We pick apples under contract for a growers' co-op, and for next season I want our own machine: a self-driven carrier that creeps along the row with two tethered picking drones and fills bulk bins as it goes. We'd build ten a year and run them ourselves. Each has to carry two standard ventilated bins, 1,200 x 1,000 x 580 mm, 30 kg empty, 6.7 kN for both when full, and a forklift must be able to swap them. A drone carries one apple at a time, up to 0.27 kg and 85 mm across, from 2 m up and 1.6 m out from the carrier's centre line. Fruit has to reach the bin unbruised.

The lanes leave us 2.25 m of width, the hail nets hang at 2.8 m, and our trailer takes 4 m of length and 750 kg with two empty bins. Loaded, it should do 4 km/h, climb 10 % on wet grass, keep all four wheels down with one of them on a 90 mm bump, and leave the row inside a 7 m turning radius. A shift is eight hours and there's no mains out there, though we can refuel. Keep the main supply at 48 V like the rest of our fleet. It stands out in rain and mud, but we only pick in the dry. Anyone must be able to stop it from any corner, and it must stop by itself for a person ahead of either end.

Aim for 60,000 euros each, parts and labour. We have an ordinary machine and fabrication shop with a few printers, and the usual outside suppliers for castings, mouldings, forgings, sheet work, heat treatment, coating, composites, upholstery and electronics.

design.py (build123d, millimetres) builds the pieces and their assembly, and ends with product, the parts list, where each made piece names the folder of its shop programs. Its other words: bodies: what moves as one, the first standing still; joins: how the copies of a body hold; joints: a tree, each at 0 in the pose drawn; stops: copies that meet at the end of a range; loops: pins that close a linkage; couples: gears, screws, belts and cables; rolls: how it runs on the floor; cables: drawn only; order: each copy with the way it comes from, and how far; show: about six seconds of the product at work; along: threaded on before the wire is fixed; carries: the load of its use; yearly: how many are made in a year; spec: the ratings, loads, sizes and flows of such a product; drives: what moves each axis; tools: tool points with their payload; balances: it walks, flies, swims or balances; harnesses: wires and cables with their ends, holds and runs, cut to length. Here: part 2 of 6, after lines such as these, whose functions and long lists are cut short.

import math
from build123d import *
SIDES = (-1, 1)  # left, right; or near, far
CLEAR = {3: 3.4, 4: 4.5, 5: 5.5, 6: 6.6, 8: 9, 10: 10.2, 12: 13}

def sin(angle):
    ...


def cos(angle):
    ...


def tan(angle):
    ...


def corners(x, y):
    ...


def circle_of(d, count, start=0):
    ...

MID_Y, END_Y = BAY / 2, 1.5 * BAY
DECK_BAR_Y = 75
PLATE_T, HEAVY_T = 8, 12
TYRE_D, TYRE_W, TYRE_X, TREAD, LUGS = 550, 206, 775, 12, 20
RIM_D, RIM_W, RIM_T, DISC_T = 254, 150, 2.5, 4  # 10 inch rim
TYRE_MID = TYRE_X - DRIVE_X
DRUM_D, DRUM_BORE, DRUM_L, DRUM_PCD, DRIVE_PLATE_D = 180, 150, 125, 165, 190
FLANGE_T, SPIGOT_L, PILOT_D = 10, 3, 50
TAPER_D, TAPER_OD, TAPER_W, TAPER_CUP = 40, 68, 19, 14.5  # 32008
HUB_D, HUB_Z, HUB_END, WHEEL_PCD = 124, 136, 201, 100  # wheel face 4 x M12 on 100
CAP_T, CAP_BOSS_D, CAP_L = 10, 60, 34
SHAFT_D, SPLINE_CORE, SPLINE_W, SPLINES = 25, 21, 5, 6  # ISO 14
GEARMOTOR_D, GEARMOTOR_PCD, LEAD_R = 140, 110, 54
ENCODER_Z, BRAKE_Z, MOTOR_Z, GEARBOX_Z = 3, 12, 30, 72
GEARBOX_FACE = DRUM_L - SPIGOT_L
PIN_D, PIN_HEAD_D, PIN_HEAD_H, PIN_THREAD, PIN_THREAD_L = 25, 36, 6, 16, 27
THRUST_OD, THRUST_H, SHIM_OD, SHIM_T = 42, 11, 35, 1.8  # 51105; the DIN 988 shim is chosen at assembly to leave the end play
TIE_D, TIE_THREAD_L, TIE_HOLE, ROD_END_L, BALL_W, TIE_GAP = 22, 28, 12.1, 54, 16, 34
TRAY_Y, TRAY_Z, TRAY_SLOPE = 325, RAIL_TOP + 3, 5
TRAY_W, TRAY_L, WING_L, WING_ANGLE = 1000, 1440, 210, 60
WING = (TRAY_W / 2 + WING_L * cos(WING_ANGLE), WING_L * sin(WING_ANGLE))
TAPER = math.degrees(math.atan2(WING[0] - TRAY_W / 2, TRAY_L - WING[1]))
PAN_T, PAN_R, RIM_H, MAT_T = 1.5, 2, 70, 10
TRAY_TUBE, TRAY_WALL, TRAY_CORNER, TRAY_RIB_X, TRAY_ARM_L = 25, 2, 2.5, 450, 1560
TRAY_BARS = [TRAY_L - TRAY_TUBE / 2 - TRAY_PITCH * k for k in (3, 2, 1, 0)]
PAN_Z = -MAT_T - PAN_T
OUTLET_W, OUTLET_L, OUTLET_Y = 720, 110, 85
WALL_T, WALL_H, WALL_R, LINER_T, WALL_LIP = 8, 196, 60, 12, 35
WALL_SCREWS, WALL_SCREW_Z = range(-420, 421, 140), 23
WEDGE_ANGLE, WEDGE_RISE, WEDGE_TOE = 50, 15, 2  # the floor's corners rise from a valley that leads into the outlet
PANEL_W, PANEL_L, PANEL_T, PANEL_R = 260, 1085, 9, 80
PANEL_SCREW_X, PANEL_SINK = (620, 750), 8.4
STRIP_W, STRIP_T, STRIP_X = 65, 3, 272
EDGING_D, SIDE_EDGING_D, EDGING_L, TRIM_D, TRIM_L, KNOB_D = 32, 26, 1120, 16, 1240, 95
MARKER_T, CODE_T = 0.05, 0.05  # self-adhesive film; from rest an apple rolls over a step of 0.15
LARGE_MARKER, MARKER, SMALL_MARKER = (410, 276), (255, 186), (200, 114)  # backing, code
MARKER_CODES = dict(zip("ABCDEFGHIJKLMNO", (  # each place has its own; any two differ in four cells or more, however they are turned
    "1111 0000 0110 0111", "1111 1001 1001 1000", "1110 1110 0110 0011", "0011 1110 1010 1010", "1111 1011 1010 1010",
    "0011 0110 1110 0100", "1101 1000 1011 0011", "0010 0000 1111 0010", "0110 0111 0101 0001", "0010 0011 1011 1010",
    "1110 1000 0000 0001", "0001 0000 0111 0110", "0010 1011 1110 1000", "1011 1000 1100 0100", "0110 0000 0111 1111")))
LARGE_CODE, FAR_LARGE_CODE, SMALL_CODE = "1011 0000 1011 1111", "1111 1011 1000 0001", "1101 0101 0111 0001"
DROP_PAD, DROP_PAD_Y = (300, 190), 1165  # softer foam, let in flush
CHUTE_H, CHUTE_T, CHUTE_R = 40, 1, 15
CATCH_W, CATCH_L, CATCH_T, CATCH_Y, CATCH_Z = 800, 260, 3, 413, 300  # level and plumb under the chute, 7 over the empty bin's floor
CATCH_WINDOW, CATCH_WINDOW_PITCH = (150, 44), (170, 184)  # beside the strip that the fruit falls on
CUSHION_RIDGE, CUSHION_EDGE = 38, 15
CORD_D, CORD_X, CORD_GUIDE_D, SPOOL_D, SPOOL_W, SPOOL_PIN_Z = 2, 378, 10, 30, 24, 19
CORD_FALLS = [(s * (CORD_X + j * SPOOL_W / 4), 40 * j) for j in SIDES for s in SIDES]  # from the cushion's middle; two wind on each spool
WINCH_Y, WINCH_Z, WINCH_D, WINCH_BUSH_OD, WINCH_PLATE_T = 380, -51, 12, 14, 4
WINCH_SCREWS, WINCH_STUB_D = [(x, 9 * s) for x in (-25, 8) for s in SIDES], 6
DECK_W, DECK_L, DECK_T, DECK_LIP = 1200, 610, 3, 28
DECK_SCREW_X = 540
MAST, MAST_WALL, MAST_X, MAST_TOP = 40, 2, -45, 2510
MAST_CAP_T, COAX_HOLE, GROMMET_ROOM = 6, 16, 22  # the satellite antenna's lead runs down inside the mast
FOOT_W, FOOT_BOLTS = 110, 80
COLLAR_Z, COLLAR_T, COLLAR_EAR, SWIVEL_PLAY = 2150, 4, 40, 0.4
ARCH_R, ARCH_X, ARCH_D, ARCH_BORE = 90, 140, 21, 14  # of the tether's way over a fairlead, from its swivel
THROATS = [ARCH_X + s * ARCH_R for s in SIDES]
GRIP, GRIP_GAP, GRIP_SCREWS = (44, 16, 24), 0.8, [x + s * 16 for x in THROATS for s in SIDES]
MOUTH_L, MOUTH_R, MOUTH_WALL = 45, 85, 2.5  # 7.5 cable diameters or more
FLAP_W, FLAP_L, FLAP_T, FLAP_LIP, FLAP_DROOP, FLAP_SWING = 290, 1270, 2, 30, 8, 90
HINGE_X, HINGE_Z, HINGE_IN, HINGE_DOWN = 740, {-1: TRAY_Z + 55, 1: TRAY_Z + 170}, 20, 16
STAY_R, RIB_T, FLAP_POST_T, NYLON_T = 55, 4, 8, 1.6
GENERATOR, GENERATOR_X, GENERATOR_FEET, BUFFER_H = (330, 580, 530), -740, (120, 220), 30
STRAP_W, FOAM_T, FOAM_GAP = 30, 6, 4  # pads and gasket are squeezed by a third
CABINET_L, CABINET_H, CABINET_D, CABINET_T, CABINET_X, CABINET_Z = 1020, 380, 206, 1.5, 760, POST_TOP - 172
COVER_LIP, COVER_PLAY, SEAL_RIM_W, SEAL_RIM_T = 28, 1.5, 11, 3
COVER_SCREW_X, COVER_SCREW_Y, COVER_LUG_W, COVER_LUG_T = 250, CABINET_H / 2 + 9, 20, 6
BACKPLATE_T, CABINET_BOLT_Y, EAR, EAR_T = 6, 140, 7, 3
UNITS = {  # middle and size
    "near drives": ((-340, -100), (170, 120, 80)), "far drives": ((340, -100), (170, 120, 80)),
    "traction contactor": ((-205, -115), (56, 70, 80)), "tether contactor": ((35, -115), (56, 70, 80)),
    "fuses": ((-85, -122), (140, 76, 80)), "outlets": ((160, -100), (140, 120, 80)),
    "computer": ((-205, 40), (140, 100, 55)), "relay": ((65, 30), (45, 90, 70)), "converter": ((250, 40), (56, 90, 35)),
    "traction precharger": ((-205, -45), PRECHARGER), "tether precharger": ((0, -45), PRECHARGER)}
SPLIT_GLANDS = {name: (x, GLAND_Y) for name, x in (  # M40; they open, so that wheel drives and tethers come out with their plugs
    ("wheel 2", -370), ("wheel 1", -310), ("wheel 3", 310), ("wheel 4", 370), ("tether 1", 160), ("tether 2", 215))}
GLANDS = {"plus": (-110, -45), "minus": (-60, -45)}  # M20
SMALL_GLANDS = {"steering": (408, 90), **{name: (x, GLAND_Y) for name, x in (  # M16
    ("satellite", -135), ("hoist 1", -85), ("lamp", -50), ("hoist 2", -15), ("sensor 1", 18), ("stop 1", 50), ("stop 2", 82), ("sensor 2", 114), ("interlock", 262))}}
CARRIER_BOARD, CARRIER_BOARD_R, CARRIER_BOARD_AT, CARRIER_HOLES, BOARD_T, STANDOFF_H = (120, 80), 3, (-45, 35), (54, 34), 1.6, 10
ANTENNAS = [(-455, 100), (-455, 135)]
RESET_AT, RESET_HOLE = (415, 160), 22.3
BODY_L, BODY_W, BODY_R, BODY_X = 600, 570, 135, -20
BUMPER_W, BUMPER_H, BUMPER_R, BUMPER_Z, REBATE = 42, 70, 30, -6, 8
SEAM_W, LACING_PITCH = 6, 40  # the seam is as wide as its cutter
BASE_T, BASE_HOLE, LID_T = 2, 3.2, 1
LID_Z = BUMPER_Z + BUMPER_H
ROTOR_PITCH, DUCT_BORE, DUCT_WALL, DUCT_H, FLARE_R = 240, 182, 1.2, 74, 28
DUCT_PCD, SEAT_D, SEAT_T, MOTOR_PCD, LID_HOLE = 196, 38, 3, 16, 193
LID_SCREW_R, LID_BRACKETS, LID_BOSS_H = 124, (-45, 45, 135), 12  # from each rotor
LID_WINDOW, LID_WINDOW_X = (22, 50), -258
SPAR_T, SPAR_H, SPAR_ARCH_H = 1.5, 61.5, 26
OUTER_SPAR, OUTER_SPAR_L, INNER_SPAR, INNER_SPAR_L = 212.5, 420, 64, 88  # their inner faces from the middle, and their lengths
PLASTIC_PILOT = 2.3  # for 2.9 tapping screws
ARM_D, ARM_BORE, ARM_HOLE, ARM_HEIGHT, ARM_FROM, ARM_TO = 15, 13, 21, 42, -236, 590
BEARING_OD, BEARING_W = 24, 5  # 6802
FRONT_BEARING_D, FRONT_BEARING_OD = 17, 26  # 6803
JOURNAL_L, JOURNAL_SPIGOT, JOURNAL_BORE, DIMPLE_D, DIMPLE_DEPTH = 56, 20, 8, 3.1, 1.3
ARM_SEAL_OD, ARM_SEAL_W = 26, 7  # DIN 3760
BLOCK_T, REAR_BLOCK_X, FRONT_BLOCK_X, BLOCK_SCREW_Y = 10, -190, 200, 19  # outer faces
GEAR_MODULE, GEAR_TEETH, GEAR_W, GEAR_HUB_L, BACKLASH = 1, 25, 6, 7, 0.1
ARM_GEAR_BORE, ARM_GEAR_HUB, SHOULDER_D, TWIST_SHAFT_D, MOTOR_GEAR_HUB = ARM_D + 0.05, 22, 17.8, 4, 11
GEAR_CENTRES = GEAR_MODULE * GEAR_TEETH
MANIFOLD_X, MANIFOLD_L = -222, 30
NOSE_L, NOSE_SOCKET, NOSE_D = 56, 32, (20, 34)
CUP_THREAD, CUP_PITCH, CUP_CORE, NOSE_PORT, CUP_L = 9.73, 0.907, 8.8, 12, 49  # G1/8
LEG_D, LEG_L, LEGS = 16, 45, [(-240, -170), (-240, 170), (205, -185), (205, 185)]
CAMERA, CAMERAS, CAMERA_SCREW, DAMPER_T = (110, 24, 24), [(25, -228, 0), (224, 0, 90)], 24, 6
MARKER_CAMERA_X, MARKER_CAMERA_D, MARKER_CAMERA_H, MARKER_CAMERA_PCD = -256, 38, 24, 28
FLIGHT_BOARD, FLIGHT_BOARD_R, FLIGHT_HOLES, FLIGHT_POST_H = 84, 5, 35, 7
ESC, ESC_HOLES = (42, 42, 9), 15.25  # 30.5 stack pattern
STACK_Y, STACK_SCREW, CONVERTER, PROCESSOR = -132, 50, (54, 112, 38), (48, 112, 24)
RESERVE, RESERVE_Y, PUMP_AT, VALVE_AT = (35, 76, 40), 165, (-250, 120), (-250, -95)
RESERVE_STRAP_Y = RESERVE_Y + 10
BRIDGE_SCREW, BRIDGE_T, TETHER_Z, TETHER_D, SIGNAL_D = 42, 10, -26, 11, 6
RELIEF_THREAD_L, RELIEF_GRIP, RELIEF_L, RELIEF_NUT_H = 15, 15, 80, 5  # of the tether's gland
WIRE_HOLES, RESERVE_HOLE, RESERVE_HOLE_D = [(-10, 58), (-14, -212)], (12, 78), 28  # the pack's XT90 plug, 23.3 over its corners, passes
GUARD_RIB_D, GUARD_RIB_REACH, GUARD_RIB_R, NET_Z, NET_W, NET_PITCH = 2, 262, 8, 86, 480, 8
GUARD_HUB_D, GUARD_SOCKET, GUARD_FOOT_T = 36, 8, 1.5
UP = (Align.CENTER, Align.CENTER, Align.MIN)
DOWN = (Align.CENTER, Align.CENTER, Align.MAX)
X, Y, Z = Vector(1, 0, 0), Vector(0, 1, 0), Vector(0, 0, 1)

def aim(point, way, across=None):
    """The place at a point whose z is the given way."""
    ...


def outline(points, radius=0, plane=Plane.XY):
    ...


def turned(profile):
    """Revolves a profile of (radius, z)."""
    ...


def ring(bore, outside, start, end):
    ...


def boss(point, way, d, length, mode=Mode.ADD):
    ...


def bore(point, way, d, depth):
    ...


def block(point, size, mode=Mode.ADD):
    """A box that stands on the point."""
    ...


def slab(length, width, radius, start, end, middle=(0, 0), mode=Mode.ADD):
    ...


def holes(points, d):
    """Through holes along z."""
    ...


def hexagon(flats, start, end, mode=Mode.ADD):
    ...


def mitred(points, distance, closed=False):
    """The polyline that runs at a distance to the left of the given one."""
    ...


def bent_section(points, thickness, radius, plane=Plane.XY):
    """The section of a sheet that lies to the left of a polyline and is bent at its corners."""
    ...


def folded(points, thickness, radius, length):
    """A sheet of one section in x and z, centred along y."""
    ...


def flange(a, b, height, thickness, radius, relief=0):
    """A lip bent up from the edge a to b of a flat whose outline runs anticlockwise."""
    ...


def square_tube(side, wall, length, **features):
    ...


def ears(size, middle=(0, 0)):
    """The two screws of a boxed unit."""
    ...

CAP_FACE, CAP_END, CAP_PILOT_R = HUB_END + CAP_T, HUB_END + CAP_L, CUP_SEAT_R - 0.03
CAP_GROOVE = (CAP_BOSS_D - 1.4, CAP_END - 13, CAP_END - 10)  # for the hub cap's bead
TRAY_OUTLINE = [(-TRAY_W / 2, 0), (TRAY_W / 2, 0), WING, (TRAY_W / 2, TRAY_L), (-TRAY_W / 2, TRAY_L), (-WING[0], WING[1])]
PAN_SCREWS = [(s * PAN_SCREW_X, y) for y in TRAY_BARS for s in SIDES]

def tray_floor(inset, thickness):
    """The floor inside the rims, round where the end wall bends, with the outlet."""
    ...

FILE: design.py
def make_tray_mat():
    with BuildPart() as mat:
        tray_floor(PAN_R + PAN_T, MAT_T)
        slab(*DROP_PAD, 5, 0, MAT_T, (0, DROP_PAD_Y), Mode.SUBTRACT)
        holes(PAN_SCREWS, 8)  # over the screws' heads
    return mat.part


WALL_LINE = [WING, (TRAY_W / 2, 0), (-TRAY_W / 2, 0), (-WING[0], WING[1])]


def make_end_wall():
    """Lies on its outer face; y runs down from half its height."""
    with BuildPart() as wall:
        folded([(p.X, p.Y + WALL_T) for p in mitred(WALL_LINE, WALL_T)][::-1], WALL_T, WALL_R, WALL_H)
        holes([(x, WALL_H / 2 - WALL_SCREW_Z) for x in WALL_SCREWS], CLEAR[4])
    return wall.part


LINER_H = WALL_H - WALL_LIP - 6


def make_wall_liner():
    with BuildPart() as liner:
        folded(WALL_LINE[::-1], LINER_T, WALL_R - LINER_T, LINER_H)
        for s in SIDES:
            split(bisect_by=Plane((s * WING[0], 0, WING[1]), z_dir=(-s * cos(WING_ANGLE), 0, -sin(WING_ANGLE))).offset(6))
    return liner.part


def wedge_place(side):
    """At an outer corner of the outlet: x along the valley, z up."""
    return Pos(side * OUTLET_W / 2, OUTLET_Y + OUTLET_L / 2) * Rot(0, 0, 90 - side * (90 - WEDGE_ANGLE))


def wedge_outline(side):
    """From the valley along the rim and the wall's liner to the outlet's end."""
    rim, liner = (mitred(TRAY_OUTLINE, inset, closed=True) for inset in (PAN_R + PAN_T, LINER_T))
    valley_end = Axis(rim[2], rim[3] - rim[2]).intersect(Plane(wedge_place(1) * Rot(90, 0, 0)))
    points = [wedge_place(1).position, (OUTLET_W / 2, LINER_T), liner[1] - X * (WALL_R / 4), liner[2], valley_end]
    return [(p.X, side * p.Y) for p in ((wedge_place(1).inverse() * Pos(*point)).position for point in points)][::side]


def corner_wedge(side):
    with BuildPart() as wedge:
        extrude(outline(wedge_outline(side)), RIM_H, dir=Z)
        split(bisect_by=Plane((0, 0, WEDGE_TOE), z_dir=(0, -side * sin(WEDGE_RISE), -cos(WEDGE_RISE))))
    return wedge.part


def make_left_wedge():
    return corner_wedge(-1)


def make_right_wedge():
    return corner_wedge(1)


def edging(d, length):
    """A round foam profile, slit to its middle, that is pushed over a rim."""
    with BuildPart() as profile:
        with BuildSketch(Plane.YZ):
            Circle(d / 2)
            Rectangle(PAN_T, d, align=(Align.CENTER, Align.MAX), mode=Mode.SUBTRACT)
        extrude(amount=length)
    return profile.part


END_EDGING_L = TRAY_W - 8


def make_end_edging():
    return edging(EDGING_D, END_EDGING_L)


def make_side_edging():
    return edging(SIDE_EDGING_D, EDGING_L)


def make_end_trim():
    return edging(TRIM_D, END_EDGING_L)


def make_side_trim():
    return edging(TRIM_D, TRIM_L)


def make_corner_knob():
    """A hollow ball that straddles the near tray's left rim and keeps the tether off its corner."""
    with BuildPart() as knob:
        Sphere(KNOB_D / 2)
        Sphere(KNOB_D / 2 - 2.5, mode=Mode.SUBTRACT)
        split(bisect_by=Plane.XY.offset(-36))
        Box(KNOB_D, PAN_T + 0.3, KNOB_D, align=DOWN, mode=Mode.SUBTRACT)
    return knob.part


def make_strip():
    """Lies on the mat along its fall, from the outer rim to the outlet."""
    start, end = OUTLET_Y + OUTLET_L / 2, TRAY_L - PAN_R - PAN_T
    with BuildPart() as strip:
        block((0, (start + end) / 2, 0), (STRIP_W, end - start, STRIP_T))
    return strip.part


def make_wall_strip():
    """Carries a strip on up the liner and over the end wall's top; x down from there."""
    over = LINER_T + WALL_T + 2 * STRIP_T
    with BuildPart() as strip:
        folded([(30, over), (-2 * STRIP_T, over), (-2 * STRIP_T, 0), (WALL_H + PAN_Z, 0)], STRIP_T, STRIP_T, STRIP_W)
    return strip.part


def side_place(side):
    """On a tray's side rim at its outer corner: x inward along the rim, z up."""
    return aim((side * TRAY_W / 2, TRAY_L, PAN_Z), Z, (side * sin(TAPER), -cos(TAPER), 0))


PANEL_HOLES = [tuple((side_place(1).inverse() * Pos(x, y, PAN_Z)).position)[:2] for y in TRAY_BARS[1:3] for x in PANEL_SCREW_X]


def make_right_marker_panel():
    with BuildPart() as panel:
        with BuildSketch() as sheet:
            with Locations((0, 1)):
                Rectangle(PANEL_L, PANEL_W, align=Align.MIN)
            fillet(sheet.vertices().group_by(Axis.Y)[-1], PANEL_R)
        extrude(amount=PANEL_T)
        with Locations(*[(x, y, PANEL_T) for x, y in PANEL_HOLES]):
            CounterSinkHole(CLEAR[4] / 2, PANEL_SINK / 2, counter_sink_angle=90)
    return panel.part


def make_left_marker_panel():
    with BuildPart() as panel:
        add(make_right_marker_panel())
        mirror(about=Plane.XZ, mode=Mode.REPLACE)
    return panel.part


def backing(size):
    with BuildPart() as sheet:
        slab(size[0], size[0], 3, 0, MARKER_T)
    return sheet.part


def code(size, rows):
    """Matt film with the windows of a 4 x 4 fiducial: the drones read their position from it."""
    cell = size[1] / 6
    with BuildPart() as film:
        with BuildSketch():
            Rectangle(size[1], size[1])
            with Locations(*[((i - 1.5) * cell, (1.5 - j) * cell) for j, row in enumerate(rows.split()) for i, bit in enumerate(row) if bit == "1"]):
                Rectangle(cell, cell, mode=Mode.SUBTRACT)
        extrude(amount=CODE_T)
    return film.part


def make_large_backing():
    return backing(LARGE_MARKER)


def make_marker_backing():
    return backing(MARKER)


def make_small_backing():
    return backing(SMALL_MARKER)


def make_large_marker():
    return code(LARGE_MARKER, LARGE_CODE)


def make_far_large_marker():
    return code(LARGE_MARKER, FAR_LARGE_CODE)


def make_marker(letter):
    return code(MARKER, MARKER_CODES[letter])


def make_small_marker():
    return code(SMALL_MARKER, SMALL_CODE)


def make_drop_pad():
    with BuildPart() as pad:
        slab(*DROP_PAD, 5, 0, MAT_T)
    return pad.part


def make_chute():
    """A short cloth sleeve, sewn shut in the middle of one long side. It lines the outlet and turns the fruit straight down."""
    half = OUTLET_W / 2
    with BuildPart() as sleeve:
        folded([(-0.5, OUTLET_L), (-half, OUTLET_L), (-half, 0), (half, 0), (half, OUTLET_L), (0.5, OUTLET_L)], CHUTE_T, CHUTE_R, CHUTE_H)
    return sleeve.part


def make_catch_plate():
    """Carries the cushion; the cords are knotted under it."""
    with BuildPart() as plate:
        slab(CATCH_W, CATCH_L, 30, 0, CATCH_T)
        holes(CORD_FALLS, CLEAR[3])
        with BuildSketch(), GridLocations(*CATCH_WINDOW_PITCH, 4, 2):
            RectangleRounded(*CATCH_WINDOW, 10)
        extrude(amount=CATCH_T, mode=Mode.SUBTRACT)
    return plate.part


CUSHION = [(-CATCH_L / 2, 0), (CATCH_L / 2, 0), (CATCH_L / 2, CUSHION_EDGE), (0, CUSHION_RIDGE), (-CATCH_L / 2, CUSHION_EDGE)]


def make_catch_cushion():
    """Slow-rebound fruit padding that yields at 60 kPa: it stops a 0.27 kg apple from the longest fall within 15, and its ridge sheds it to either side."""
    with BuildPart() as cushion:
        extrude(outline(CUSHION, plane=Plane.YZ), OUTLET_W / 2, both=True)
    return cushion.part


RIB_IN, RIB_OUT = TRAY_RIB_X - TRAY_TUBE / 2, TRAY_RIB_X + TRAY_TUBE / 2
CORD_GUIDE_L, WINCH_END, WINCH_L, WINCH_SCREW_Z, WINCH_SOCKET = RIB_IN - OUTLET_W / 2 - 1, RIB_OUT - 1, 2 * RIB_OUT + 8, 4.5, 12
SPOOL_PINS = [WINCH_END - s * (CORD_X + SPOOL_PIN_Z) for s in SIDES]


def make_cord_guide():
    with BuildPart() as guide:
        Cylinder(CORD_GUIDE_D / 2, CORD_GUIDE_L, align=UP)
    return guide.part


def make_winch_plate():
    """Welded to a tray rib; takes the winch's motor or its bush."""
    with BuildPart() as plate:
        slab(52, 52, 4, 0, WINCH_PLATE_T, middle=(-8.5, 9))
        holes([(0, 0)], WINCH_BUSH_OD)
        holes(WINCH_SCREWS, CLEAR[3])
    return plate.part


def make_winch_shaft():
    """z from the end that takes the motor's shaft."""
    stub = WINCH_STUB_D / 2
    with BuildPart() as shaft:
        turned([(stub, 0), (WINCH_D / 2, 0), (WINCH_D / 2, WINCH_L), (0, WINCH_L), (0, WINCH_SOCKET + stub / tan(59)), (stub, WINCH_SOCKET)])
        bore((0, 0, WINCH_SCREW_Z), X, 3, WINCH_D)  # M3 set screw
        for z in SPOOL_PINS:
            bore((-WINCH_D / 2, 0, z), X, 3, WINCH_D)
    return shaft.part


def make_cord_spool():
    hole, core, flange, half, end = WINCH_D / 2 + 0.1, SPOOL_D / 2, SPOOL_D / 2 + 5, SPOOL_W / 2, SPOOL_PIN_Z + 5
    with BuildPart() as spool:
        turned([(hole, -half - 2), (flange, -half - 2), (flange, -half), (core, -half), (core, half), (flange, half), (flange, half + 2), (10, half + 2), (10, end), (hole, end)])
        bore((-core, 0, SPOOL_PIN_Z), X, 3, SPOOL_D)
        for s in SIDES:
            bore((0, core, s * (half - CORD_D)), Z * s, CORD_D + 1, 3 * CORD_D)  # a cord's end is knotted behind each flange
    return spool.part


# Deck, mast and flaps

FOOT_HOLES = corners(FOOT_BOLTS / 2, FOOT_BOLTS / 2)
MAST_FROM = TRAY_Z + PLATE_T


def make_deck():
    """Lies lips down on the deck bars."""
    with BuildPart() as deck:
        folded([(-DECK_L / 2, DECK_LIP), (-DECK_L / 2, 0), (DECK_L / 2, 0), (DECK_L / 2, DECK_LIP)], DECK_T, 4, DECK_W)
        holes(corners(DECK_BAR_Y, DECK_SCREW_X), CLEAR[5])
        holes([(x, y + MAST_X) for x, y in FOOT_HOLES], CLEAR[8])
        holes([(0, MAST_X)], COAX_HOLE)
    return deck.part


def make_mast():
    with BuildPart() as mast:
        square_tube(MAST, MAST_WALL, MAST_TOP - MAST_FROM)
    return mast.part


def make_mast_foot():
    with BuildPart() as foot:
        slab(FOOT_W, FOOT_W, 12, 0, PLATE_T)
        holes(FOOT_HOLES, CLEAR[8])
        holes([(0, 0)], GROMMET_ROOM)
    return foot.part


def make_mast_cap():
    with BuildPart() as cap:
        slab(MAST, MAST, 2 * MAST_WALL, 0, MAST_CAP_T)
        holes([(0, 0)], 12)  # M12 x 1
    return cap.part


def make_mast_collar():
    with BuildPart() as collar:
        slab(MAST + 16, 2 * COLLAR_EAR + 26, 20, 0, COLLAR_T)
        slab(MAST + 0.2, MAST + 0.2, 2 * MAST_WALL, 0, COLLAR_T, mode=Mode.SUBTRACT)
        holes([(0, s * COLLAR_EAR) for s in SIDES], 8.2)
    return collar.part


def fairlead_half(side):
    """An arch between two throats, each with a bell mouth under it, split along the tether's way; x from the swivel toward the drone."""
    r, high, angle = TETHER_D / 2, GRIP[2], math.degrees(math.asin(MOUTH_L / MOUTH_R))
    with BuildSketch(Plane.XY.offset(high)) as tube, Locations((THROATS[0], 0)):
        Circle(ARCH_D / 2)
        Circle(ARCH_BORE / 2, mode=Mode.SUBTRACT)
    revolve(tube.sketch, Axis((ARCH_X, 0, high), Y), 180)
    for x in THROATS:
        block((x, 0, 0), GRIP)
        boss((x, 0, 0), Z, ARCH_D, high)
        bore((x, 0, 0), Z, TETHER_D, high)
        with BuildSketch(Plane.XZ) as mouth:
            with BuildLine():
                inner, outer = [CenterArc((x + r + MOUTH_R, 0), radius, 180, angle) for radius in (MOUTH_R, MOUTH_R - MOUTH_WALL)]
                Line(inner @ 0, outer @ 0)
                Line(inner @ 1, outer @ 1)
            make_face()
        revolve(mouth.sketch, Axis((x, 0, 0), Z))
    for x in GRIP_SCREWS:
        bore((x, -GRIP[1] / 2, high / 2), Y, CLEAR[5], GRIP[1])
    split(bisect_by=Plane((0, side * GRIP_GAP / 2, 0), z_dir=Y * side))


def make_fairlead():
    """Swivels toward its drone. Riser and flying loop each hang from a throat of their own, and bend only over its mouth."""
    with BuildPart() as horn:
        fairlead_half(-1)
        reach = THROATS[0] - GRIP[0] / 2
        block((reach / 2, -(GRIP[1] + GRIP_GAP) / 4, 0), (reach, (GRIP[1] - GRIP_GAP) / 2, GRIP[2]))
        Cylinder(12, GRIP[2], align=UP)
        holes([(0, 0)], 8.3)
    return horn.part


def make_fairlead_cap():
    """Four screws draw it across the gap onto the tether's jacket."""
    with BuildPart() as cap:
        fairlead_half(1)
    return cap.part


def make_flap():
    """Lies lips down; x outward from its inner edge."""
    wide, half = FLAP_W - 2 * FLAP_T, FLAP_L / 2 - 2 * FLAP_T
    edge = [(0, -half), (wide, -half), (wide, half), (0, half)]
    with BuildPart() as flap:
        extrude(outline(edge), FLAP_T, dir=Z)
        for a, b in zip(edge, edge[1:]):
            flange(a, b, FLAP_LIP, FLAP_T, FLAP_T)
    return flap.part


def make_flap_rib():
    """x outward and y up from the hinge; the knob's stud runs in the quadrant's slot."""
    play = 0.3
    with BuildPart() as rib:
        with BuildSketch() as plate:
            Circle(STAY_R + 17)
            with Locations((STAY_R / 2, HINGE_DOWN - 8)):
                Rectangle(3 * STAY_R, 3 * STAY_R, align=Align.MAX, mode=Mode.INTERSECT)
            Polygon((-HINGE_IN + 2, HINGE_DOWN), (-HINGE_IN + 2, -30), (STAY_R / 2, -30), (FLAP_W - 40, 2), (FLAP_W - 40, HINGE_DOWN), align=None)
            fillet(plate.vertices(), 3)
            with BuildLine(mode=Mode.PRIVATE) as track:
                CenterArc((0, 0), STAY_R, FLAP_DROOP - 90 - play, 2 * play - FLAP_SWING)
            SlotArc(track.wire(), 8 + 2 * play, mode=Mode.SUBTRACT)
            Circle(8.3 / 2, mode=Mode.SUBTRACT)
        extrude(amount=RIB_T)
    return rib.part


# Cabinet

CABINET_BOLTS = corners(MID_Y, CABINET_BOLT_Y)

UNIT_SCREWS = [p for middle, size in UNITS.values() for p in ears(size, middle)]
BOARD_POSTS = [(CARRIER_BOARD_AT[0] + x, CARRIER_BOARD_AT[1] + y) for x, y in corners(*CARRIER_HOLES)]
COVER_Z = CABINET_D + SEAL_RIM_T + FOAM_GAP + CABINET_T
PLATE_FACE = CABINET_T + BACKPLATE_T


def make_cabinet_shell():
    half = CABINET_H / 2
    with BuildPart() as shell:
        extrude(bent_section([(-half, CABINET_D), (-half, 0), (half, 0), (half, CABINET_D)], CABINET_T, 2, Plane.YZ), CABINET_L / 2 - CABINET_T, both=True)
        holes(CABINET_BOLTS, CLEAR[8])
        holes(SPLIT_GLANDS.values(), 40.5)
        holes(GLANDS.values(), 20.5)
        holes(SMALL_GLANDS.values(), 16.5)
        for x, z in ANTENNAS:
            bore((x, half, z), -Y, 10.2, CABINET_T)
        bore((RESET_AT[0], half, RESET_AT[1]), -Y, RESET_HOLE, CABINET_T)
    return shell.part


def make_cabinet_end():
    with BuildPart() as end:
        with BuildSketch() as sheet:
            Rectangle(CABINET_H, CABINET_D, align=(Align.CENTER, Align.MIN))
            fillet(sheet.vertices().group_by(Axis.Y)[0], 2 + CABINET_T)
        extrude(amount=CABINET_T)
    return end.part


def sealing_frame(inset, thickness):
    with BuildPart() as frame:
        slab(CABINET_L - 2 * inset, CABINET_H - 2 * inset, 1.5, 0, thickness)
        slab(CABINET_L - 2 * SEAL_RIM_W, CABINET_H - 2 * SEAL_RIM_W, 3, 0, thickness, mode=Mode.SUBTRACT)
    return frame.part


def make_cabinet_rim():
    return sealing_frame(0, SEAL_RIM_T)


def make_cover_gasket():
    return sealing_frame(1, FOAM_T)


def make_cabinet_cover():
    x, y = CABINET_L / 2 + COVER_PLAY - 2, CABINET_H / 2 + COVER_PLAY - 2
    edge = [(-x, -y), (x, -y), (x, y), (-x, y)]
    with BuildPart() as cover:
        extrude(outline(edge), CABINET_T, dir=Z)
        for a, b in zip(edge, edge[1:] + edge[:1]):
            flange(a, b, COVER_LIP, CABINET_T, 2)
    return cover.part


def closing_lug(wall, hole):
    """The cover's screws lie outside the gasket, and draw lug onto lug, which sets its squeeze; y outward from the screw."""
    reach, edge = COVER_SCREW_Y - wall, 7
    with BuildPart() as lug:
        slab(COVER_LUG_W, reach + edge, 2, 0, COVER_LUG_T, middle=(0, (edge - reach) / 2))
        holes([(0, 0)], hole)
    return lug.part


def make_cabinet_lug():
    return closing_lug(CABINET_H / 2, 5)  # M5


def make_cover_lug():
    return closing_lug(CABINET_H / 2 + COVER_PLAY + CABINET_T, CLEAR[5])


def make_backplate():
    with BuildPart() as plate:
        slab(CABINET_L - 60, CABINET_H - 28, 6, 0, BACKPLATE_T)
        holes(CABINET_BOLTS, CLEAR[8])
        holes(SPLIT_GLANDS.values(), 40)  # M40 x 1.5
        holes(GLANDS.values(), 20)  # M20 x 1.5
        holes(SMALL_GLANDS.values(), 16)  # M16 x 1.5
        holes(UNIT_SCREWS, 4)  # M4
        holes(BOARD_POSTS, 3)  # M3
    return plate.part


def make_carrier_board():
    with BuildPart() as board:
        slab(*CARRIER_BOARD, CARRIER_BOARD_R, 0, BOARD_T)
        holes(corners(*CARRIER_HOLES), 3.2)
    return board.part


# Drones

ROTORS = corners(ROTOR_PITCH / 2, ROTOR_PITCH / 2)
DUCT_SCREWS = [(x + u, y + v) for x, y in ROTORS for u, v in circle_of(DUCT_PCD, 4, 45)]
DUCT_PLACES = [Pos(x, y, BASE_T) * Rot(0, 0, turn) for (x, y), turn in zip(ROTORS, (180, 270, 90, 0))]
LID_SCREWS = [tuple((at * Rot(0, 0, angle) * Pos(LID_SCREW_R, 0)).position)[:2] for at in DUCT_PLACES for angle in LID_BRACKETS]
BLOCK_SCREWS = [(x, s * BLOCK_SCREW_Y) for x in (REAR_BLOCK_X + BLOCK_T / 2, FRONT_BLOCK_X - BLOCK_T / 2, MANIFOLD_X - BLOCK_T / 2) for s in SIDES]
CAMERA_PLACES = [Pos(x, y) * Rot(0, 0, turn) for x, y, turn in CAMERAS]
CAMERA_SCREWS = [tuple((at * Pos(s * CAMERA_SCREW, 0)).position)[:2] for at in CAMERA_PLACES for s in SIDES]
STACK_SCREWS = [(s * 18, STACK_Y + s * STACK_SCREW) for s in SIDES]
ESC_SCREWS = [(s * ESC_HOLES, s * ESC_HOLES) for s in SIDES]
AIR_SCREWS = [(x, y + s * 12) for x, y in (PUMP_AT, VALVE_AT) for s in SIDES]
BRIDGE_SCREWS = [(s * BRIDGE_SCREW, 0) for s in SIDES]
RIB_ANGLES = [22.5 + 45 * k for k in range(8)]
MARKER_CAMERA_SCREWS = [(MARKER_CAMERA_X, s * MARKER_CAMERA_PCD / 2) for s in SIDES]


def drone_plan(inset, start, end, mode=Mode.ADD):
    slab(BODY_L - 2 * inset, BODY_W - 2 * inset, BODY_R - inset, start, end, (BODY_X, 0), mode)


def lacing_holes(inset):
    """The row of small holes along each straight edge of plate and lid."""
    steps = [LACING_PITCH * k * s for k in (1, 2, 3, 4) for s in SIDES]
    holes([point for step in steps for s in SIDES for point in ((BODY_X + step, s * (BODY_W / 2 - inset)), (BODY_X + s * (BODY_L / 2 - inset), step))], BASE_HOLE)


def make_drone_plate():
    with BuildPart() as plate:
        drone_plan(BUMPER_W - REBATE + 0.3, 0, BASE_T)
        holes(ROTORS, DUCT_BORE)
        holes([*DUCT_SCREWS, *BLOCK_SCREWS, *CAMERA_SCREWS, *STACK_SCREWS, *ESC_SCREWS, *AIR_SCREWS, *BRIDGE_SCREWS, *MARKER_CAMERA_SCREWS, *LEGS], BASE_HOLE)
        lacing_holes(BUMPER_W - 2)
        holes([*WIRE_HOLES, *[(x, y) for x, y, _ in CAMERAS]], 18)
        holes([RESERVE_HOLE], RESERVE_HOLE_D)
        holes([(MARKER_CAMERA_X, 0), *[(s * (RESERVE[0] + 1) / 2, RESERVE_STRAP_Y) for s in SIDES]], 14)
    return plate.part


def make_bumper():
    with BuildPart() as bumper:
        drone_plan(0, BUMPER_Z, LID_Z)
        fillet(bumper.edges().filter_by(Plane.XY), BUMPER_R)
        drone_plan(BUMPER_W, BUMPER_Z, LID_Z, Mode.SUBTRACT)
        drone_plan(BUMPER_W - REBATE, BUMPER_Z, BASE_T, Mode.SUBTRACT)
        bore((0, 0, ARM_HEIGHT + BASE_T), X, ARM_HOLE, BODY_L)
        block((BODY_X - BODY_L / 2, 0, BUMPER_Z), (3 * BUMPER_W, SEAM_W, BUMPER_H), Mode.SUBTRACT)
    return bumper.part


def make_drone_lid():
    """The airframe's upper skin; it comes off by twelve screws, with the inlets and the guard."""
    with BuildPart() as lid:
        drone_plan(BUMPER_R, 0, LID_T)
        holes(ROTORS, LID_HOLE)
        holes(LID_SCREWS, CLEAR[3])
        lacing_holes(BUMPER_R + 6)
        slab(*LID_WINDOW, 3, 0, LID_T, (LID_WINDOW_X, 0), Mode.SUBTRACT)
    return lid.part


FLARE_CENTRE, DUCT_TOP = (DUCT_BORE / 2 + FLARE_R, DUCT_H - FLARE_R), LID_Z - BASE_T


def duct_wall():
    with BuildSketch(Plane.XZ) as wall:
        with Locations(FLARE_CENTRE):
            Circle(FLARE_R)
            Circle(FLARE_R - DUCT_WALL, mode=Mode.SUBTRACT)
            Rectangle(FLARE_R, FLARE_R, align=(Align.MAX, Align.MIN), mode=Mode.INTERSECT)
        with Locations((DUCT_BORE / 2, 0)):
            Rectangle(DUCT_WALL, FLARE_CENTRE[1], align=Align.MIN)
    revolve(wall.sketch, Axis.Z)


def make_duct_inlet():
    foot = DUCT_TOP + LID_T
    with BuildPart() as inlet:
        duct_wall()
        split(bisect_by=Plane.XY.offset(foot))
        ring(LID_HOLE + 3, LID_HOLE + 17, foot, foot + DUCT_WALL)
    return inlet.part


def make_duct():
    """x and y point outward. Its flats, fins and lid bosses are bonded to the spars."""
    r, flat, fin = DUCT_BORE / 2, OUTER_SPAR - ROTOR_PITCH / 2, INNER_SPAR + SPAR_T - ROTOR_PITCH / 2
    side = 2 * (flat - LID_SCREW_R * cos(45))
    with BuildPart() as duct:
        duct_wall()
        split(bisect_by=Plane.XY.offset(DUCT_TOP), keep=Keep.BOTTOM)
        for angle in LID_BRACKETS:
            diagonal = Vector(cos(angle), sin(angle))
            with BuildSketch(Plane((0, 0, 0), x_dir=diagonal, z_dir=diagonal.cross(Z))):  # bracket for the lid
                with Locations(FLARE_CENTRE):
                    Circle(FLARE_R - DUCT_WALL / 2)
                with Locations((LID_SCREW_R, DUCT_TOP)):
                    Rectangle(LID_SCREW_R - r, LID_BOSS_H, align=Align.MAX, mode=Mode.INTERSECT)
            extrude(amount=2, both=True)
            block(diagonal * LID_SCREW_R + Z * (DUCT_TOP - LID_BOSS_H), (side, side, LID_BOSS_H))
            holes([diagonal * LID_SCREW_R], PLASTIC_PILOT)
        with BuildSketch():
            with Locations((flat, 0)):
                Rectangle(3, 24, align=(Align.MAX, Align.CENTER))
            with Locations((fin, -r)):
                Rectangle(2, 20, align=Align.MIN)
            mirror(about=Plane((0, 0, 0), z_dir=X - Y))
            Circle(r + DUCT_WALL / 2, mode=Mode.SUBTRACT)
        extrude(amount=FLARE_CENTRE[1] - 2)
        with PolarLocations((r + SEAT_D / 2) / 2, 4, 45):
            Box(r - SEAT_D / 2 + 2, 4, 9, align=UP)  # struts
        Cylinder(SEAT_D / 2 + 3, SEAT_T, align=UP)
        with PolarLocations(DUCT_PCD / 2, 4, 45):
            Cylinder(3.5, 11, align=UP)
            Box(DUCT_PCD / 2 - r - 0.3, 5, 11, align=(Align.MAX, Align.CENTER, Align.MIN))
            Cylinder(PLASTIC_PILOT / 2, 11, align=UP, mode=Mode.SUBTRACT)
        holes(circle_of(MOTOR_PCD, 4), CLEAR[3])
        holes([(0, 0)], 8)
    return duct.part


def spar(top, arch):
    """Stands on edge between plate and lid, and makes a closed box of them and the ducts; y up. Leads pass under its arch, the arm through its middle."""
    half = [(arch, SPAR_ARCH_H), (arch, 0), (top[0][0], 0), *top]
    with BuildSketch() as web:
        add(outline([*half, *[(-x, y) for x, y in reversed(half)]]))
        fillet(web.vertices().filter_by_position(Axis.Y, 1, SPAR_H - 1), 5)
        with Locations((0, ARM_HEIGHT)):
            Circle(ARM_HOLE / 2, mode=Mode.SUBTRACT)
    extrude(web.sketch, SPAR_T, dir=Z)


def make_inner_spar():
    end = INNER_SPAR_L / 2
    with BuildPart() as web:
        spar([(end, FLARE_CENTRE[1]), (end - 7, SPAR_H)], 28)
    return web.part


def make_outer_spar():
    end, duct, low = OUTER_SPAR_L / 2, ROTOR_PITCH / 2, FLARE_CENTRE[1]
    with BuildPart() as web:
        spar([(end, SPAR_H), (duct + 45, SPAR_H), (duct + 30, low), (duct - 30, low), (duct - 45, SPAR_H)], 60)
        holes([(s * x, low / 2) for s in SIDES for x in (duct - 32, duct + 32, duct + 66)], ARM_HOLE)
    return web.part


def pedestal(length, head):
    """The arm's axis is z; the foot stands on the drone's plate at -y."""
    Cylinder(head / 2, length, align=UP)
    block((0, -ARM_HEIGHT / 2, 0), (head - 2, ARM_HEIGHT, BLOCK_T))
    block((0, 6 - ARM_HEIGHT, 0), (2 * BLOCK_SCREW_Y + 8, 12, BLOCK_T))
    for s in SIDES:
        bore((s * BLOCK_SCREW_Y, -ARM_HEIGHT, BLOCK_T / 2), Y, PLASTIC_PILOT, 12)


def bearing_seat(d, depth):
    bore((0, 0, 0), Z, d, depth)
    Cone(d / 2 + 0.4, d / 2, 0.4, align=UP, mode=Mode.SUBTRACT)


TWIST_WALL, BOND = 3, 0.05  # the bearings are bonded in


def make_rear_bearing_block():
    with BuildPart() as housing:
        pedestal(BLOCK_T, 32)
        bearing_seat(BEARING_OD + BOND, BEARING_W)
        holes([(0, 0)], 21)
        bore((0, -GEAR_CENTRES, TWIST_WALL), Z, 25.4, BLOCK_T)  # pocket of the twist motor
        holes([(0, -GEAR_CENTRES)], 7.3)
        holes([(s * 8.5, -GEAR_CENTRES) for s in SIDES], CLEAR[3])
    return housing.part


def make_front_bearing_block():
    with BuildPart() as housing:
        pedestal(BLOCK_T, 32)
        bearing_seat(FRONT_BEARING_OD + BOND, BEARING_W)
        holes([(0, 0)], 23)
        holes([(0, -26)], 20)  # way of the camera's lead
    return housing.part


BARB_Z, BARB_REACH = 22, 26


def make_vacuum_manifold():
    """The arm's open end turns in its lip seal; the barbs lead to pump and valve."""
    with BuildPart() as manifold:
        pedestal(MANIFOLD_L, 33)
        boss((4 - BARB_REACH, 0, BARB_Z), X, 4.6, 2 * (BARB_REACH - 4))
        with Locations(*[aim((s * BARB_REACH, 0, BARB_Z), X * -s) for s in SIDES]):
            Cone(2.3, 2.7, 4, align=UP)
        bearing_seat(ARM_SEAL_OD, ARM_SEAL_W)
        bore((0, 0, 0), Z, 22, MANIFOLD_L - 3)
        bore((-BARB_REACH, 0, BARB_Z), X, 2.6, 2 * BARB_REACH)
    return manifold.part


ARM_TUBE_L, JOURNAL_R, JOURNAL_END = ARM_TO - ARM_FROM - JOURNAL_L, ARM_D / 2 - 0.025, JOURNAL_L + JOURNAL_SPIGOT  # 14.975 once anodised
JOURNAL = [(JOURNAL_BORE / 2, 0), (JOURNAL_R - 1, 0), (JOURNAL_R, 2), (JOURNAL_R, JOURNAL_L), (ARM_BORE / 2 - 0.1, JOURNAL_L), (ARM_BORE / 2 - 0.1, JOURNAL_END - 0.5),
           (ARM_BORE / 2 - 0.6, JOURNAL_END), (JOURNAL_BORE / 2, JOURNAL_END)]
GEAR_FACE, SET_SCREW_Z = -GEAR_W - GEAR_HUB_L, GEAR_W + 3
DIMPLE_AT = (0, JOURNAL_R, REAR_BLOCK_X + GEAR_FACE + SET_SCREW_Z - ARM_FROM)


def make_arm_tube():
    with BuildPart() as tube:
        ring(ARM_BORE, ARM_D, 0, ARM_TUBE_L)
    return tube.part


def make_arm_journal():
    """Runs in the seal and the rear bearing. The gear's set screw stands in its dimple; with that undone, the arm pulls out forward."""
    with BuildPart() as journal:
        turned(JOURNAL)
        bore(DIMPLE_AT, -Y, DIMPLE_D, DIMPLE_DEPTH)
        with Locations(aim(DIMPLE_AT, -Y) * Pos(0, 0, DIMPLE_DEPTH)):
            Cone(DIMPLE_D / 2, 0, DIMPLE_D / 2 / tan(59), align=UP, mode=Mode.SUBTRACT)
    return journal.part


COLLAR_R = FRONT_BEARING_D / 2 - 0.02
ARM_COLLAR = [(ARM_D / 2 + 0.1, -BEARING_W - 1), (COLLAR_R - 0.3, -BEARING_W - 1), (COLLAR_R, -BEARING_W), (COLLAR_R, 0), (9.8, 0), (9.8, 9.5), (9.3, 10), (ARM_D / 2 + 0.1, 10)]


def make_arm_collar():
    """Bonded on the tube; its turned seat lies in the front bearing."""
    with BuildPart() as collar:
        turned(ARM_COLLAR)
    return collar.part


ARM_NOSE = [(ARM_D / 2 + 0.5, 0), (NOSE_D[0] / 2, 0), (NOSE_D[1] / 2, NOSE_L - NOSE_PORT), (NOSE_D[1] / 2, NOSE_L - 2), (NOSE_D[1] / 2 - 2, NOSE_L),
            (ARM_D / 2 + 0.05, NOSE_L), (ARM_D / 2 + 0.05, 0.5)]


def make_arm_nose():
    with BuildPart() as nose:
        turned(ARM_NOSE)
    return nose.part


def make_nose_insert():
    """Bonded into the nose against the tube's end; carries the cup's G1/8 thread"""
    with BuildPart() as insert:
        ring(CUP_CORE, ARM_D, NOSE_SOCKET, NOSE_L)
        bore((0, 0, NOSE_L), -Z, CUP_THREAD, NOSE_PORT)
    return insert.part


GEAR_TIP_R = GEAR_MODULE * (GEAR_TEETH / 2 + 1)


def gear_blank(hole, hub, face):
    end = GEAR_W + GEAR_HUB_L
    return [(hole / 2, 0), (GEAR_TIP_R, 0), (GEAR_TIP_R, GEAR_W), (hub / 2, GEAR_W), (hub / 2, end - (hub - face) / 4), (face / 2, end), (hole / 2, end)]


def cut_teeth():
    """Involute gaps, 20 degrees; a tooth points along x."""
    pitch_r = GEAR_MODULE * GEAR_TEETH / 2
    base_r, root_r = pitch_r * cos(20), pitch_r - 1.25 * GEAR_MODULE

    def involute(r):
        angle = math.acos(min(base_r / r, 1))
        return math.tan(angle) - angle

    def flank(r, side):
        half = math.pi / (2 * GEAR_TEETH) + BACKLASH / (2 * pitch_r) + involute(r) - involute(pitch_r)
        return r * math.cos(half), side * r * math.sin(half)

    out = GEAR_TIP_R + 0.1
    with BuildSketch() as gap:
        with BuildLine():
            for s in SIDES:
                ThreePointArc(flank(base_r, s), flank(pitch_r, s), flank(out, s))
            Polyline(flank(base_r, -1), flank(root_r, -1), flank(root_r, 1), flank(base_r, 1))
            Line(flank(out, -1), flank(out, 1))
        make_face()
    with BuildSketch() as gaps:
        with PolarLocations(0, GEAR_TEETH, 180 / GEAR_TEETH):
            add(gap.sketch)
    extrude(gaps.sketch, GEAR_W, mode=Mode.SUBTRACT)


ARM_GEAR, MOTOR_GEAR = gear_blank(ARM_GEAR_BORE, ARM_GEAR_HUB, SHOULDER_D), gear_blank(TWIST_SHAFT_D, MOTOR_GEAR_HUB, MOTOR_GEAR_HUB - 1)


def make_arm_gear():
    with BuildPart() as gear:
        turned(ARM_GEAR)
        cut_teeth()
        bore((0, 0, SET_SCREW_Z), -X, 3, ARM_GEAR_HUB)  # M3 set screw
    return gear.part


def make_motor_gear():
    with BuildPart() as gear:
        turned(MOTOR_GEAR)
        cut_teeth()
        bore((0, 0, SET_SCREW_Z), -X, 3, MOTOR_GEAR_HUB)  # M3 set screw
    return gear.part


def make_leg():
    with BuildPart() as leg:
        Cylinder(LEG_D / 2, LEG_L, align=UP)
        fillet(leg.edges().sort_by(Axis.Z)[-1], 1.5)
        Cone(LEG_D / 2 + 3, LEG_D / 2, 5, align=UP)
        holes([(0, 0)], PLASTIC_PILOT)
        bore((0, 0, 12), Z, LEG_D - 5, LEG_L)
    return leg.part


def make_tether_bridge():
    """Hangs under the drone's middle. The tether passes the slot of its eye, in which the gland is then locked, so the plug carries no pull."""
    with BuildPart() as bridge:
        with BuildSketch(Plane.XZ):
            Polygon((-BRIDGE_SCREW - 5, 0), (-BRIDGE_SCREW - 5, -12), (-26, -24), (26, -24), (BRIDGE_SCREW + 5, -12), (BRIDGE_SCREW + 5, 0),
                    (BRIDGE_SCREW - 6, 0), (24, -16), (-24, -16), (6 - BRIDGE_SCREW, 0), align=None)
            with Locations((0, TETHER_Z)):
                Circle(15.5)
                Circle(20.4 / 2, mode=Mode.SUBTRACT)
                Rectangle(TETHER_D + 1, 20, align=(Align.CENTER, Align.MAX), mode=Mode.SUBTRACT)
        extrude(amount=BRIDGE_T / 2, both=True)
        for x, y in BRIDGE_SCREWS:
            bore((x, y, 0), -Z, PLASTIC_PILOT, 10)
    return bridge.part


def make_flight_board():
    with BuildPart() as board:
        slab(FLIGHT_BOARD, FLIGHT_BOARD, FLIGHT_BOARD_R, 0, BOARD_T)
        holes(corners(FLIGHT_HOLES, FLIGHT_HOLES), 3.2)
    return board.part


def make_board_carrier():
    with BuildPart() as carrier:
        slab(2 * FLIGHT_HOLES + 8, 2 * FLIGHT_HOLES + 8, 4, 0, SEAT_T)
        slab(2 * FLIGHT_HOLES - 10, 2 * FLIGHT_HOLES - 10, 6, 0, SEAT_T, mode=Mode.SUBTRACT)
        with Locations(*corners(FLIGHT_HOLES, FLIGHT_HOLES)):
            Cylinder(3.4, FLIGHT_POST_H, align=UP)
        holes(corners(FLIGHT_HOLES, FLIGHT_HOLES), PLASTIC_PILOT)
    return carrier.part


RIB_H = NET_Z - GUARD_RIB_D / 2 - LID_Z - LID_T  # above the lid


def make_guard_hub():
    top = RIB_H + GUARD_RIB_D / 2
    with BuildPart() as hub:
        turned([(4, 0), (12, 0), (12, 1.5), (6, 3), (6, RIB_H - 8), (GUARD_HUB_D / 2, RIB_H - 3), (GUARD_HUB_D / 2, top), (4, top)])
        with Locations((0, 0, top)), PolarLocations(GUARD_HUB_D / 2, 8, RIB_ANGLES[0]):
            Box(2 * GUARD_SOCKET, GUARD_RIB_D + 0.1, GUARD_RIB_D, align=DOWN, mode=Mode.SUBTRACT)
    return hub.part


def make_guard_foot():
    socket = GUARD_RIB_D / 2 + 0.05
    with BuildPart() as foot:
        turned([(0, 0), (7, 0), (7, GUARD_FOOT_T), (2.8, 3), (2.8, GUARD_SOCKET), (socket, GUARD_SOCKET), (socket, GUARD_FOOT_T), (0, GUARD_FOOT_T)])
    return foot.part


RIB_START, RIB_DROP = GUARD_HUB_D / 2 - GUARD_SOCKET, RIB_H - GUARD_FOOT_T


def make_guard_rib():
    with BuildPart() as rib:
        with BuildLine(Plane.XZ):
            FilletPolyline((RIB_START, 0), (GUARD_RIB_REACH, 0), (GUARD_RIB_REACH, -RIB_DROP), radius=GUARD_RIB_R)
        with BuildSketch(Plane.YZ.offset(RIB_START)):
            Circle(GUARD_RIB_D / 2)
        sweep()
    return rib.part


# Standard parts

FLATS = {5: 8, 8: 13, 10: 16, 12: 18, 16: 24, 20: 30, 22: 27}


def shank(d, length):
    turned([(0, 0), (d / 2, 0), (d / 2, 0.1 * d - length), (0.4 * d, -length), (0, -length)])


def make_cap_screw(d, length):
    head = {3: 5.5, 4: 7, 5: 8.5, 8: 13}[d] / 2
    with BuildPart() as screw:
        shank(d, length)
        turned([(0, 0), (head, 0), (head, 0.9 * d), (0.9 * head, d), (0, d)])
        hexagon({3: 2.5, 4: 3, 5: 4, 8: 6}[d], 0.45 * d, d, Mode.SUBTRACT)
    return screw.part


def make_button_screw():
    with BuildPart() as screw:
        shank(5, 12)
        turned([(0, 0), (4.75, 0), (4.75, 0.4), (4.3, 1.1), (1.9, 2.75), (0, 2.75)])
        hexagon(3, 0.75, 2.75, Mode.SUBTRACT)
    return screw.part


def make_countersunk_screw(d, length):
    with BuildPart() as screw:
        shank(d, length)
        Cone(d / 2, 1.12 * d, 0.62 * d, align=DOWN)
        hexagon(4, -2.5, 0, Mode.SUBTRACT)
    return screw.part


def make_bolt(d, length):
    with BuildPart() as bolt:
        shank(d, length)
        hexagon(FLATS[d], 0, {8: 5.3, 10: 6.4, 12: 7.5}[d])
    return bolt.part


def make_tapping_screw(d, length):
    with BuildPart() as screw:
        turned([(0, -length), (0.1 * d, -length), (d / 2, 0.8 * d - length), (d / 2, 0), (0.95 * d, 0), (0.95 * d, 0.48 * d), (0.62 * d, 0.83 * d), (0, 0.83 * d)])
        for size in ((0.9 * d, 0.2 * d, d), (0.2 * d, 0.9 * d, d)):
            block((0, 0, 0.4 * d), size, Mode.SUBTRACT)
    return screw.part


def make_panel_screw():
    with BuildPart() as screw:
        turned([(0, -19), (0.4, -19), (2.1, -15.6), (2.1, -2.1), (PANEL_SINK / 2, 0), (0, 0)])
        hexagon(2.5, -1.5, 0, Mode.SUBTRACT)
    return screw.part


def make_locknut(d):
    high = {5: 4.7, 8: 6.8, 10: 8.4, 12: 10.8, 16: 14.8, 20: 18}[d]
    with BuildPart() as nut:
        hexagon(FLATS[d], 0, high)
        with Locations((0, 0, high)):
            Cone(0.47 * FLATS[d], 0.4 * FLATS[d], 0.3 * d, align=UP)
        holes([(0, 0)], d)
    return nut.part


def make_thin_nut(d):
    with BuildPart() as nut:
        hexagon(FLATS[d], 0, d / 2)
        holes([(0, 0)], d)
    return nut.part


def make_ring(hole, outside, height):
    """Washers, plain bushes and the rings of ball bearings."""
    with BuildPart() as washer:
        ring(hole, outside, 0, height)
    return washer.part


def make_flanged_bush(d, outside, length, flange_d, flange_t):
    with BuildPart() as bush:
        ring(d, outside, 0, length - flange_t)
        ring(d, flange_d, -flange_t, 0)
    return bush.part


def make_o_ring(d, cord):
    with BuildPart() as seal:
        Torus((d + cord) / 2, cord / 2)
    return seal.part


def make_grease_nipple():
    with BuildPart() as nipple:
        shank(6, 5.5)
        hexagon(7, 0, 3)
        turned([(0, 3), (3, 3), (2.45, 4.4), (2.45, 5.8), (3.25, 6.8), (3.25, 7.9), (1.6, 10.5), (0, 10.5)])
    return nipple.part


def make_spring_pin():
    with BuildPart() as pin:
        ring(1.8, 3, -10, 10)
        block((0, -1.5, -10), (0.36, 3, 20), Mode.SUBTRACT)
    return pin.part


def make_thrust_race():
    """The housing washer with its caged balls."""
    with BuildPart() as race:
        ring(PIN_D + 1, THRUST_OD, 0, 3.2)
        ring(PIN_D + 3, THRUST_OD - 3, 3.2, THRUST_H - 3.25)
    return race.part


def make_taper_cup():
    with BuildPart() as cup:
        turned([(28.25, 0), (TAPER_OD / 2 - 1, 0), (TAPER_OD / 2, 1), (TAPER_OD / 2, TAPER_CUP), (31.85, TAPER_CUP)])
    return cup.part


def make_taper_cone():
    with BuildPart() as cone:
        turned([(TAPER_D / 2, 0), (24, 0), (24, 2.5), (28.82, 2.5), (31.8, TAPER_CUP), (27, 15.5), (27, TAPER_W), (TAPER_D / 2 + 1, TAPER_W), (TAPER_D / 2, TAPER_W - 1)])
    return cone.part


def make_lip_seal(d, outside, width):
    a, b = d / 2, outside / 2
    with BuildPart() as seal:
        turned([(a + 1, 0), (b, 0), (b, width - 0.5), (b - 0.5, width), (b - 1.5, width), (b - 1.5, 1.5), (a + 2.2, 1.5), (a + 2.2, width - 1), (a, width - 1.5), (a, width - 2.5)])
    return seal.part


def make_spindle_nut():
    with BuildPart() as nut:
        turned([(20, 0), (25, 0), (29, 2), (29, 9), (20, 9)])
        with PolarLocations(29, 4):
            Box(5, 6, 9, align=UP, mode=Mode.SUBTRACT)
    return nut.part


def make_hub_cap():
    """Keeps rain out of the splines"""
    with BuildPart() as cap:
        boss((0, 0, CAP_END + 1.5), -Z, CAP_BOSS_D + 3, 16.5)
        fillet(cap.edges().sort_by(Axis.Z)[-1], 1.5)
        bore((0, 0, CAP_END), -Z, CAP_BOSS_D, 15)
        with Locations((0, 0, sum(CAP_GROOVE[1:]) / 2)):
            Torus(CAP_BOSS_D / 2 + 0.4, 0.9)
    return cap.part


def make_earth_stud():
    with BuildPart() as post:
        studs([(0, 0)], 0)
    return post.part


def make_star_knob():
    with BuildPart() as knob:
        boss((0, 0, 12), Z, 40, 13)
        with PolarLocations(23, 7):
            Cylinder(6, 30, align=UP, mode=Mode.SUBTRACT)
        Cylinder(9, 12, align=UP)
        shank(8, 16)
    return knob.part


def make_tube_plug(side, wall):
    with BuildPart() as plug:
        slab(side, side, 2 * wall, 0, 5)
        slab(side - 2 * wall, side - 2 * wall, wall, -13, 0)
        slab(side - 2 * wall - 4, side - 2 * wall - 4, 1, -13, 0, mode=Mode.SUBTRACT)
    return plug.part


def make_gland(thread, cable):
    with BuildPart() as gland:
        Cylinder(thread / 2, 8, align=DOWN)
        hexagon(thread + 4, 0, 4)
        turned([(0, 4), (thread / 2 + 1.5, 4), (thread / 2 + 1.5, 19), (thread / 2 - 2, 25), (0, 25)])
        holes([(0, 0)], cable + 0.4)
    return gland.part


def make_tether_gland():
    """Its claws grip the jacket; the spiral bends with the cable and is drawn straight"""
    with BuildPart() as gland:
        Cylinder(10, RELIEF_THREAD_L, align=DOWN)
        hexagon(24, 0, 4)
        turned([(0, 4), (11.5, 4), (11.5, 22), (9.5, 26), (8, RELIEF_L), (0, RELIEF_L)])
        holes([(0, 0)], TETHER_D + 0.4)
        bore((0, 0, 22), Z, TETHER_D + 2, RELIEF_L)
        with Locations(*[(9 * SIDES[k % 2], 0, z) for k, z in enumerate(range(30, RELIEF_L - 2, 5))]):
            Box(24, 24, 2, mode=Mode.SUBTRACT)
    return gland.part


def make_gland_nut(thread, flats):
    with BuildPart() as nut:
        hexagon(flats, 0, RELIEF_NUT_H)
        holes([(0, 0)], thread)
    return nut.part


def make_grommet(d, hole, wall):
    lip, seat = d / 2, hole / 2
    with BuildPart() as grommet:
        turned([(lip + 2, -2), (seat + 1, -2), (seat + 1, 0), (seat, 0), (seat, wall), (seat + 1, wall), (seat + 1, wall + 2), (lip, wall + 2), (lip, wall / 2)])
    return grommet.part


def make_standoff():
    with BuildPart() as post:
        hexagon(5.5, 0, STANDOFF_H)
        shank(3, 5)
        bore((0, 0, STANDOFF_H), -Z, 3, 7)
    return post.part


def ball_eye():
    """Round a ball whose pin lies along z."""
    Cylinder(16, 12)
    Sphere(11.15, mode=Mode.SUBTRACT)


def make_rod_end_eye():
    with BuildPart() as eye:
        ball_eye()
        boss((12, 0, 0), X, 11.6, 8)
        boss((20, 0, 0), X, 12, ROD_END_L - 20)
    return eye.part


def make_rod_end_ball():
    with BuildPart() as ball:
        Sphere(11.1)
        Box(30, 30, BALL_W, mode=Mode.INTERSECT)
        holes([(0, 0)], 12.05)
    return ball.part


def make_buffer():
    with BuildPart() as buffer:
        Cylinder(20, BUFFER_H, align=UP)
        boss((0, 0, -23), Z, 8, BUFFER_H + 46)
    return buffer.part


# Bought units of the carrier

def tyre_section(radius, inset=0):
    half, seat = TYRE_W / 2 - inset, RIM_W / 2 - inset
    with BuildSketch(Plane.XZ) as section:
        with BuildLine():
            Line((RIM_D / 2, -seat), (RIM_D / 2, seat))
            for s in SIDES:
                Line((RIM_D / 2, s * seat), (RIM_D / 2 + 16, s * seat))
                ThreePointArc((RIM_D / 2 + 16, s * seat), (195, s * half), (radius - 26, s * (half - 16)))
            ThreePointArc((radius - 26, 16 - half), (radius, 0), (radius - 26, half - 16))
        make_face()
    return section.sketch


def make_tyre():
    groove = [(-12, 2), (18, 2), (72, 58), (90, 125), (42, 125), (26, 62)]  # between the lugs of the chevron
    floors = [outline([(y, s * z) for y, z in groove], plane=Plane((TYRE_D / 2 - TREAD, 0, 0), x_dir=Y, z_dir=(cos(18), 0, s * sin(18)))) for s in SIDES]
    grooves = [extrude(Pos(0, -35) * floor, 40, dir=X).rotate(Axis.Z, 360 * (k + s / 4) / LUGS) for s, floor in zip(SIDES, floors) for k in range(LUGS)]
    with BuildPart() as tyre:
        revolve(tyre_section(TYRE_D / 2, 3), Axis.Z)
        revolve(tyre_section(TYRE_D / 2 - TREAD - 14, 11), Axis.Z, mode=Mode.SUBTRACT)
        add(grooves, mode=Mode.SUBTRACT)
    return tyre.part


def make_rim():
    r, a, b, face = RIM_D / 2, TYRE_MID - RIM_W / 2 + 3, TYRE_MID + RIM_W / 2 - 3, CAP_FACE + DISC_T
    with BuildPart() as rim:
        turned([(r - RIM_T, a - RIM_T), (r + 14, a - RIM_T), (r + 14, a), (r, a), (r, b), (r + 14, b), (r + 14, b + RIM_T), (r - RIM_T, b + RIM_T), (r - RIM_T, b - 10),
                (72, face), (CAP_BOSS_D / 2 + 0.1, face), (CAP_BOSS_D / 2 + 0.1, CAP_FACE), (70, CAP_FACE), (r - RIM_T, b - 15)])
        with Locations((0, 0, TYRE_MID)), PolarLocations(98, 6):
            Cylinder(13, RIM_W, align=UP, mode=Mode.SUBTRACT)
        holes(circle_of(WHEEL_PCD, 4), CLEAR[12])
    return rim.part

def make_wheel_gearbox():
    with BuildPart() as gearbox:
        ring(SHAFT_D + 0.1, GEARMOTOR_D, GEARBOX_Z, GEARBOX_FACE)
        ring(SHAFT_D + 0.1, PILOT_D - 0.05, GEARBOX_FACE, DRUM_L)
        bore((0, 0, GEARBOX_Z), Z, 96, 38)  # ring gear
        for x, y in circle_of(GEARMOTOR_PCD, 4):
            bore((x, y, GEARBOX_FACE), -Z, 6, 15)
    return gearbox.part


def make_wheel_shaft():
    with BuildPart() as shaft:
        boss((0, 0, GEARBOX_Z + 20), Z, SHAFT_D - 0.02, CAP_END - GEARBOX_Z - 20)
        ring(14.5, 94, GEARBOX_Z + 2, GEARBOX_Z + 37.9)  # planet carrier
        with BuildSketch(Plane.XY.offset(CAP_END)):
            Circle(SHAFT_D)
            Circle(SPLINE_CORE / 2 - 0.015, mode=Mode.SUBTRACT)
            with PolarLocations(SHAFT_D / 2, SPLINES):
                Rectangle(SHAFT_D / 2, SPLINE_W - 0.03, mode=Mode.SUBTRACT)
        extrude(amount=-CAP_L - 4, mode=Mode.SUBTRACT)
    return shaft.part
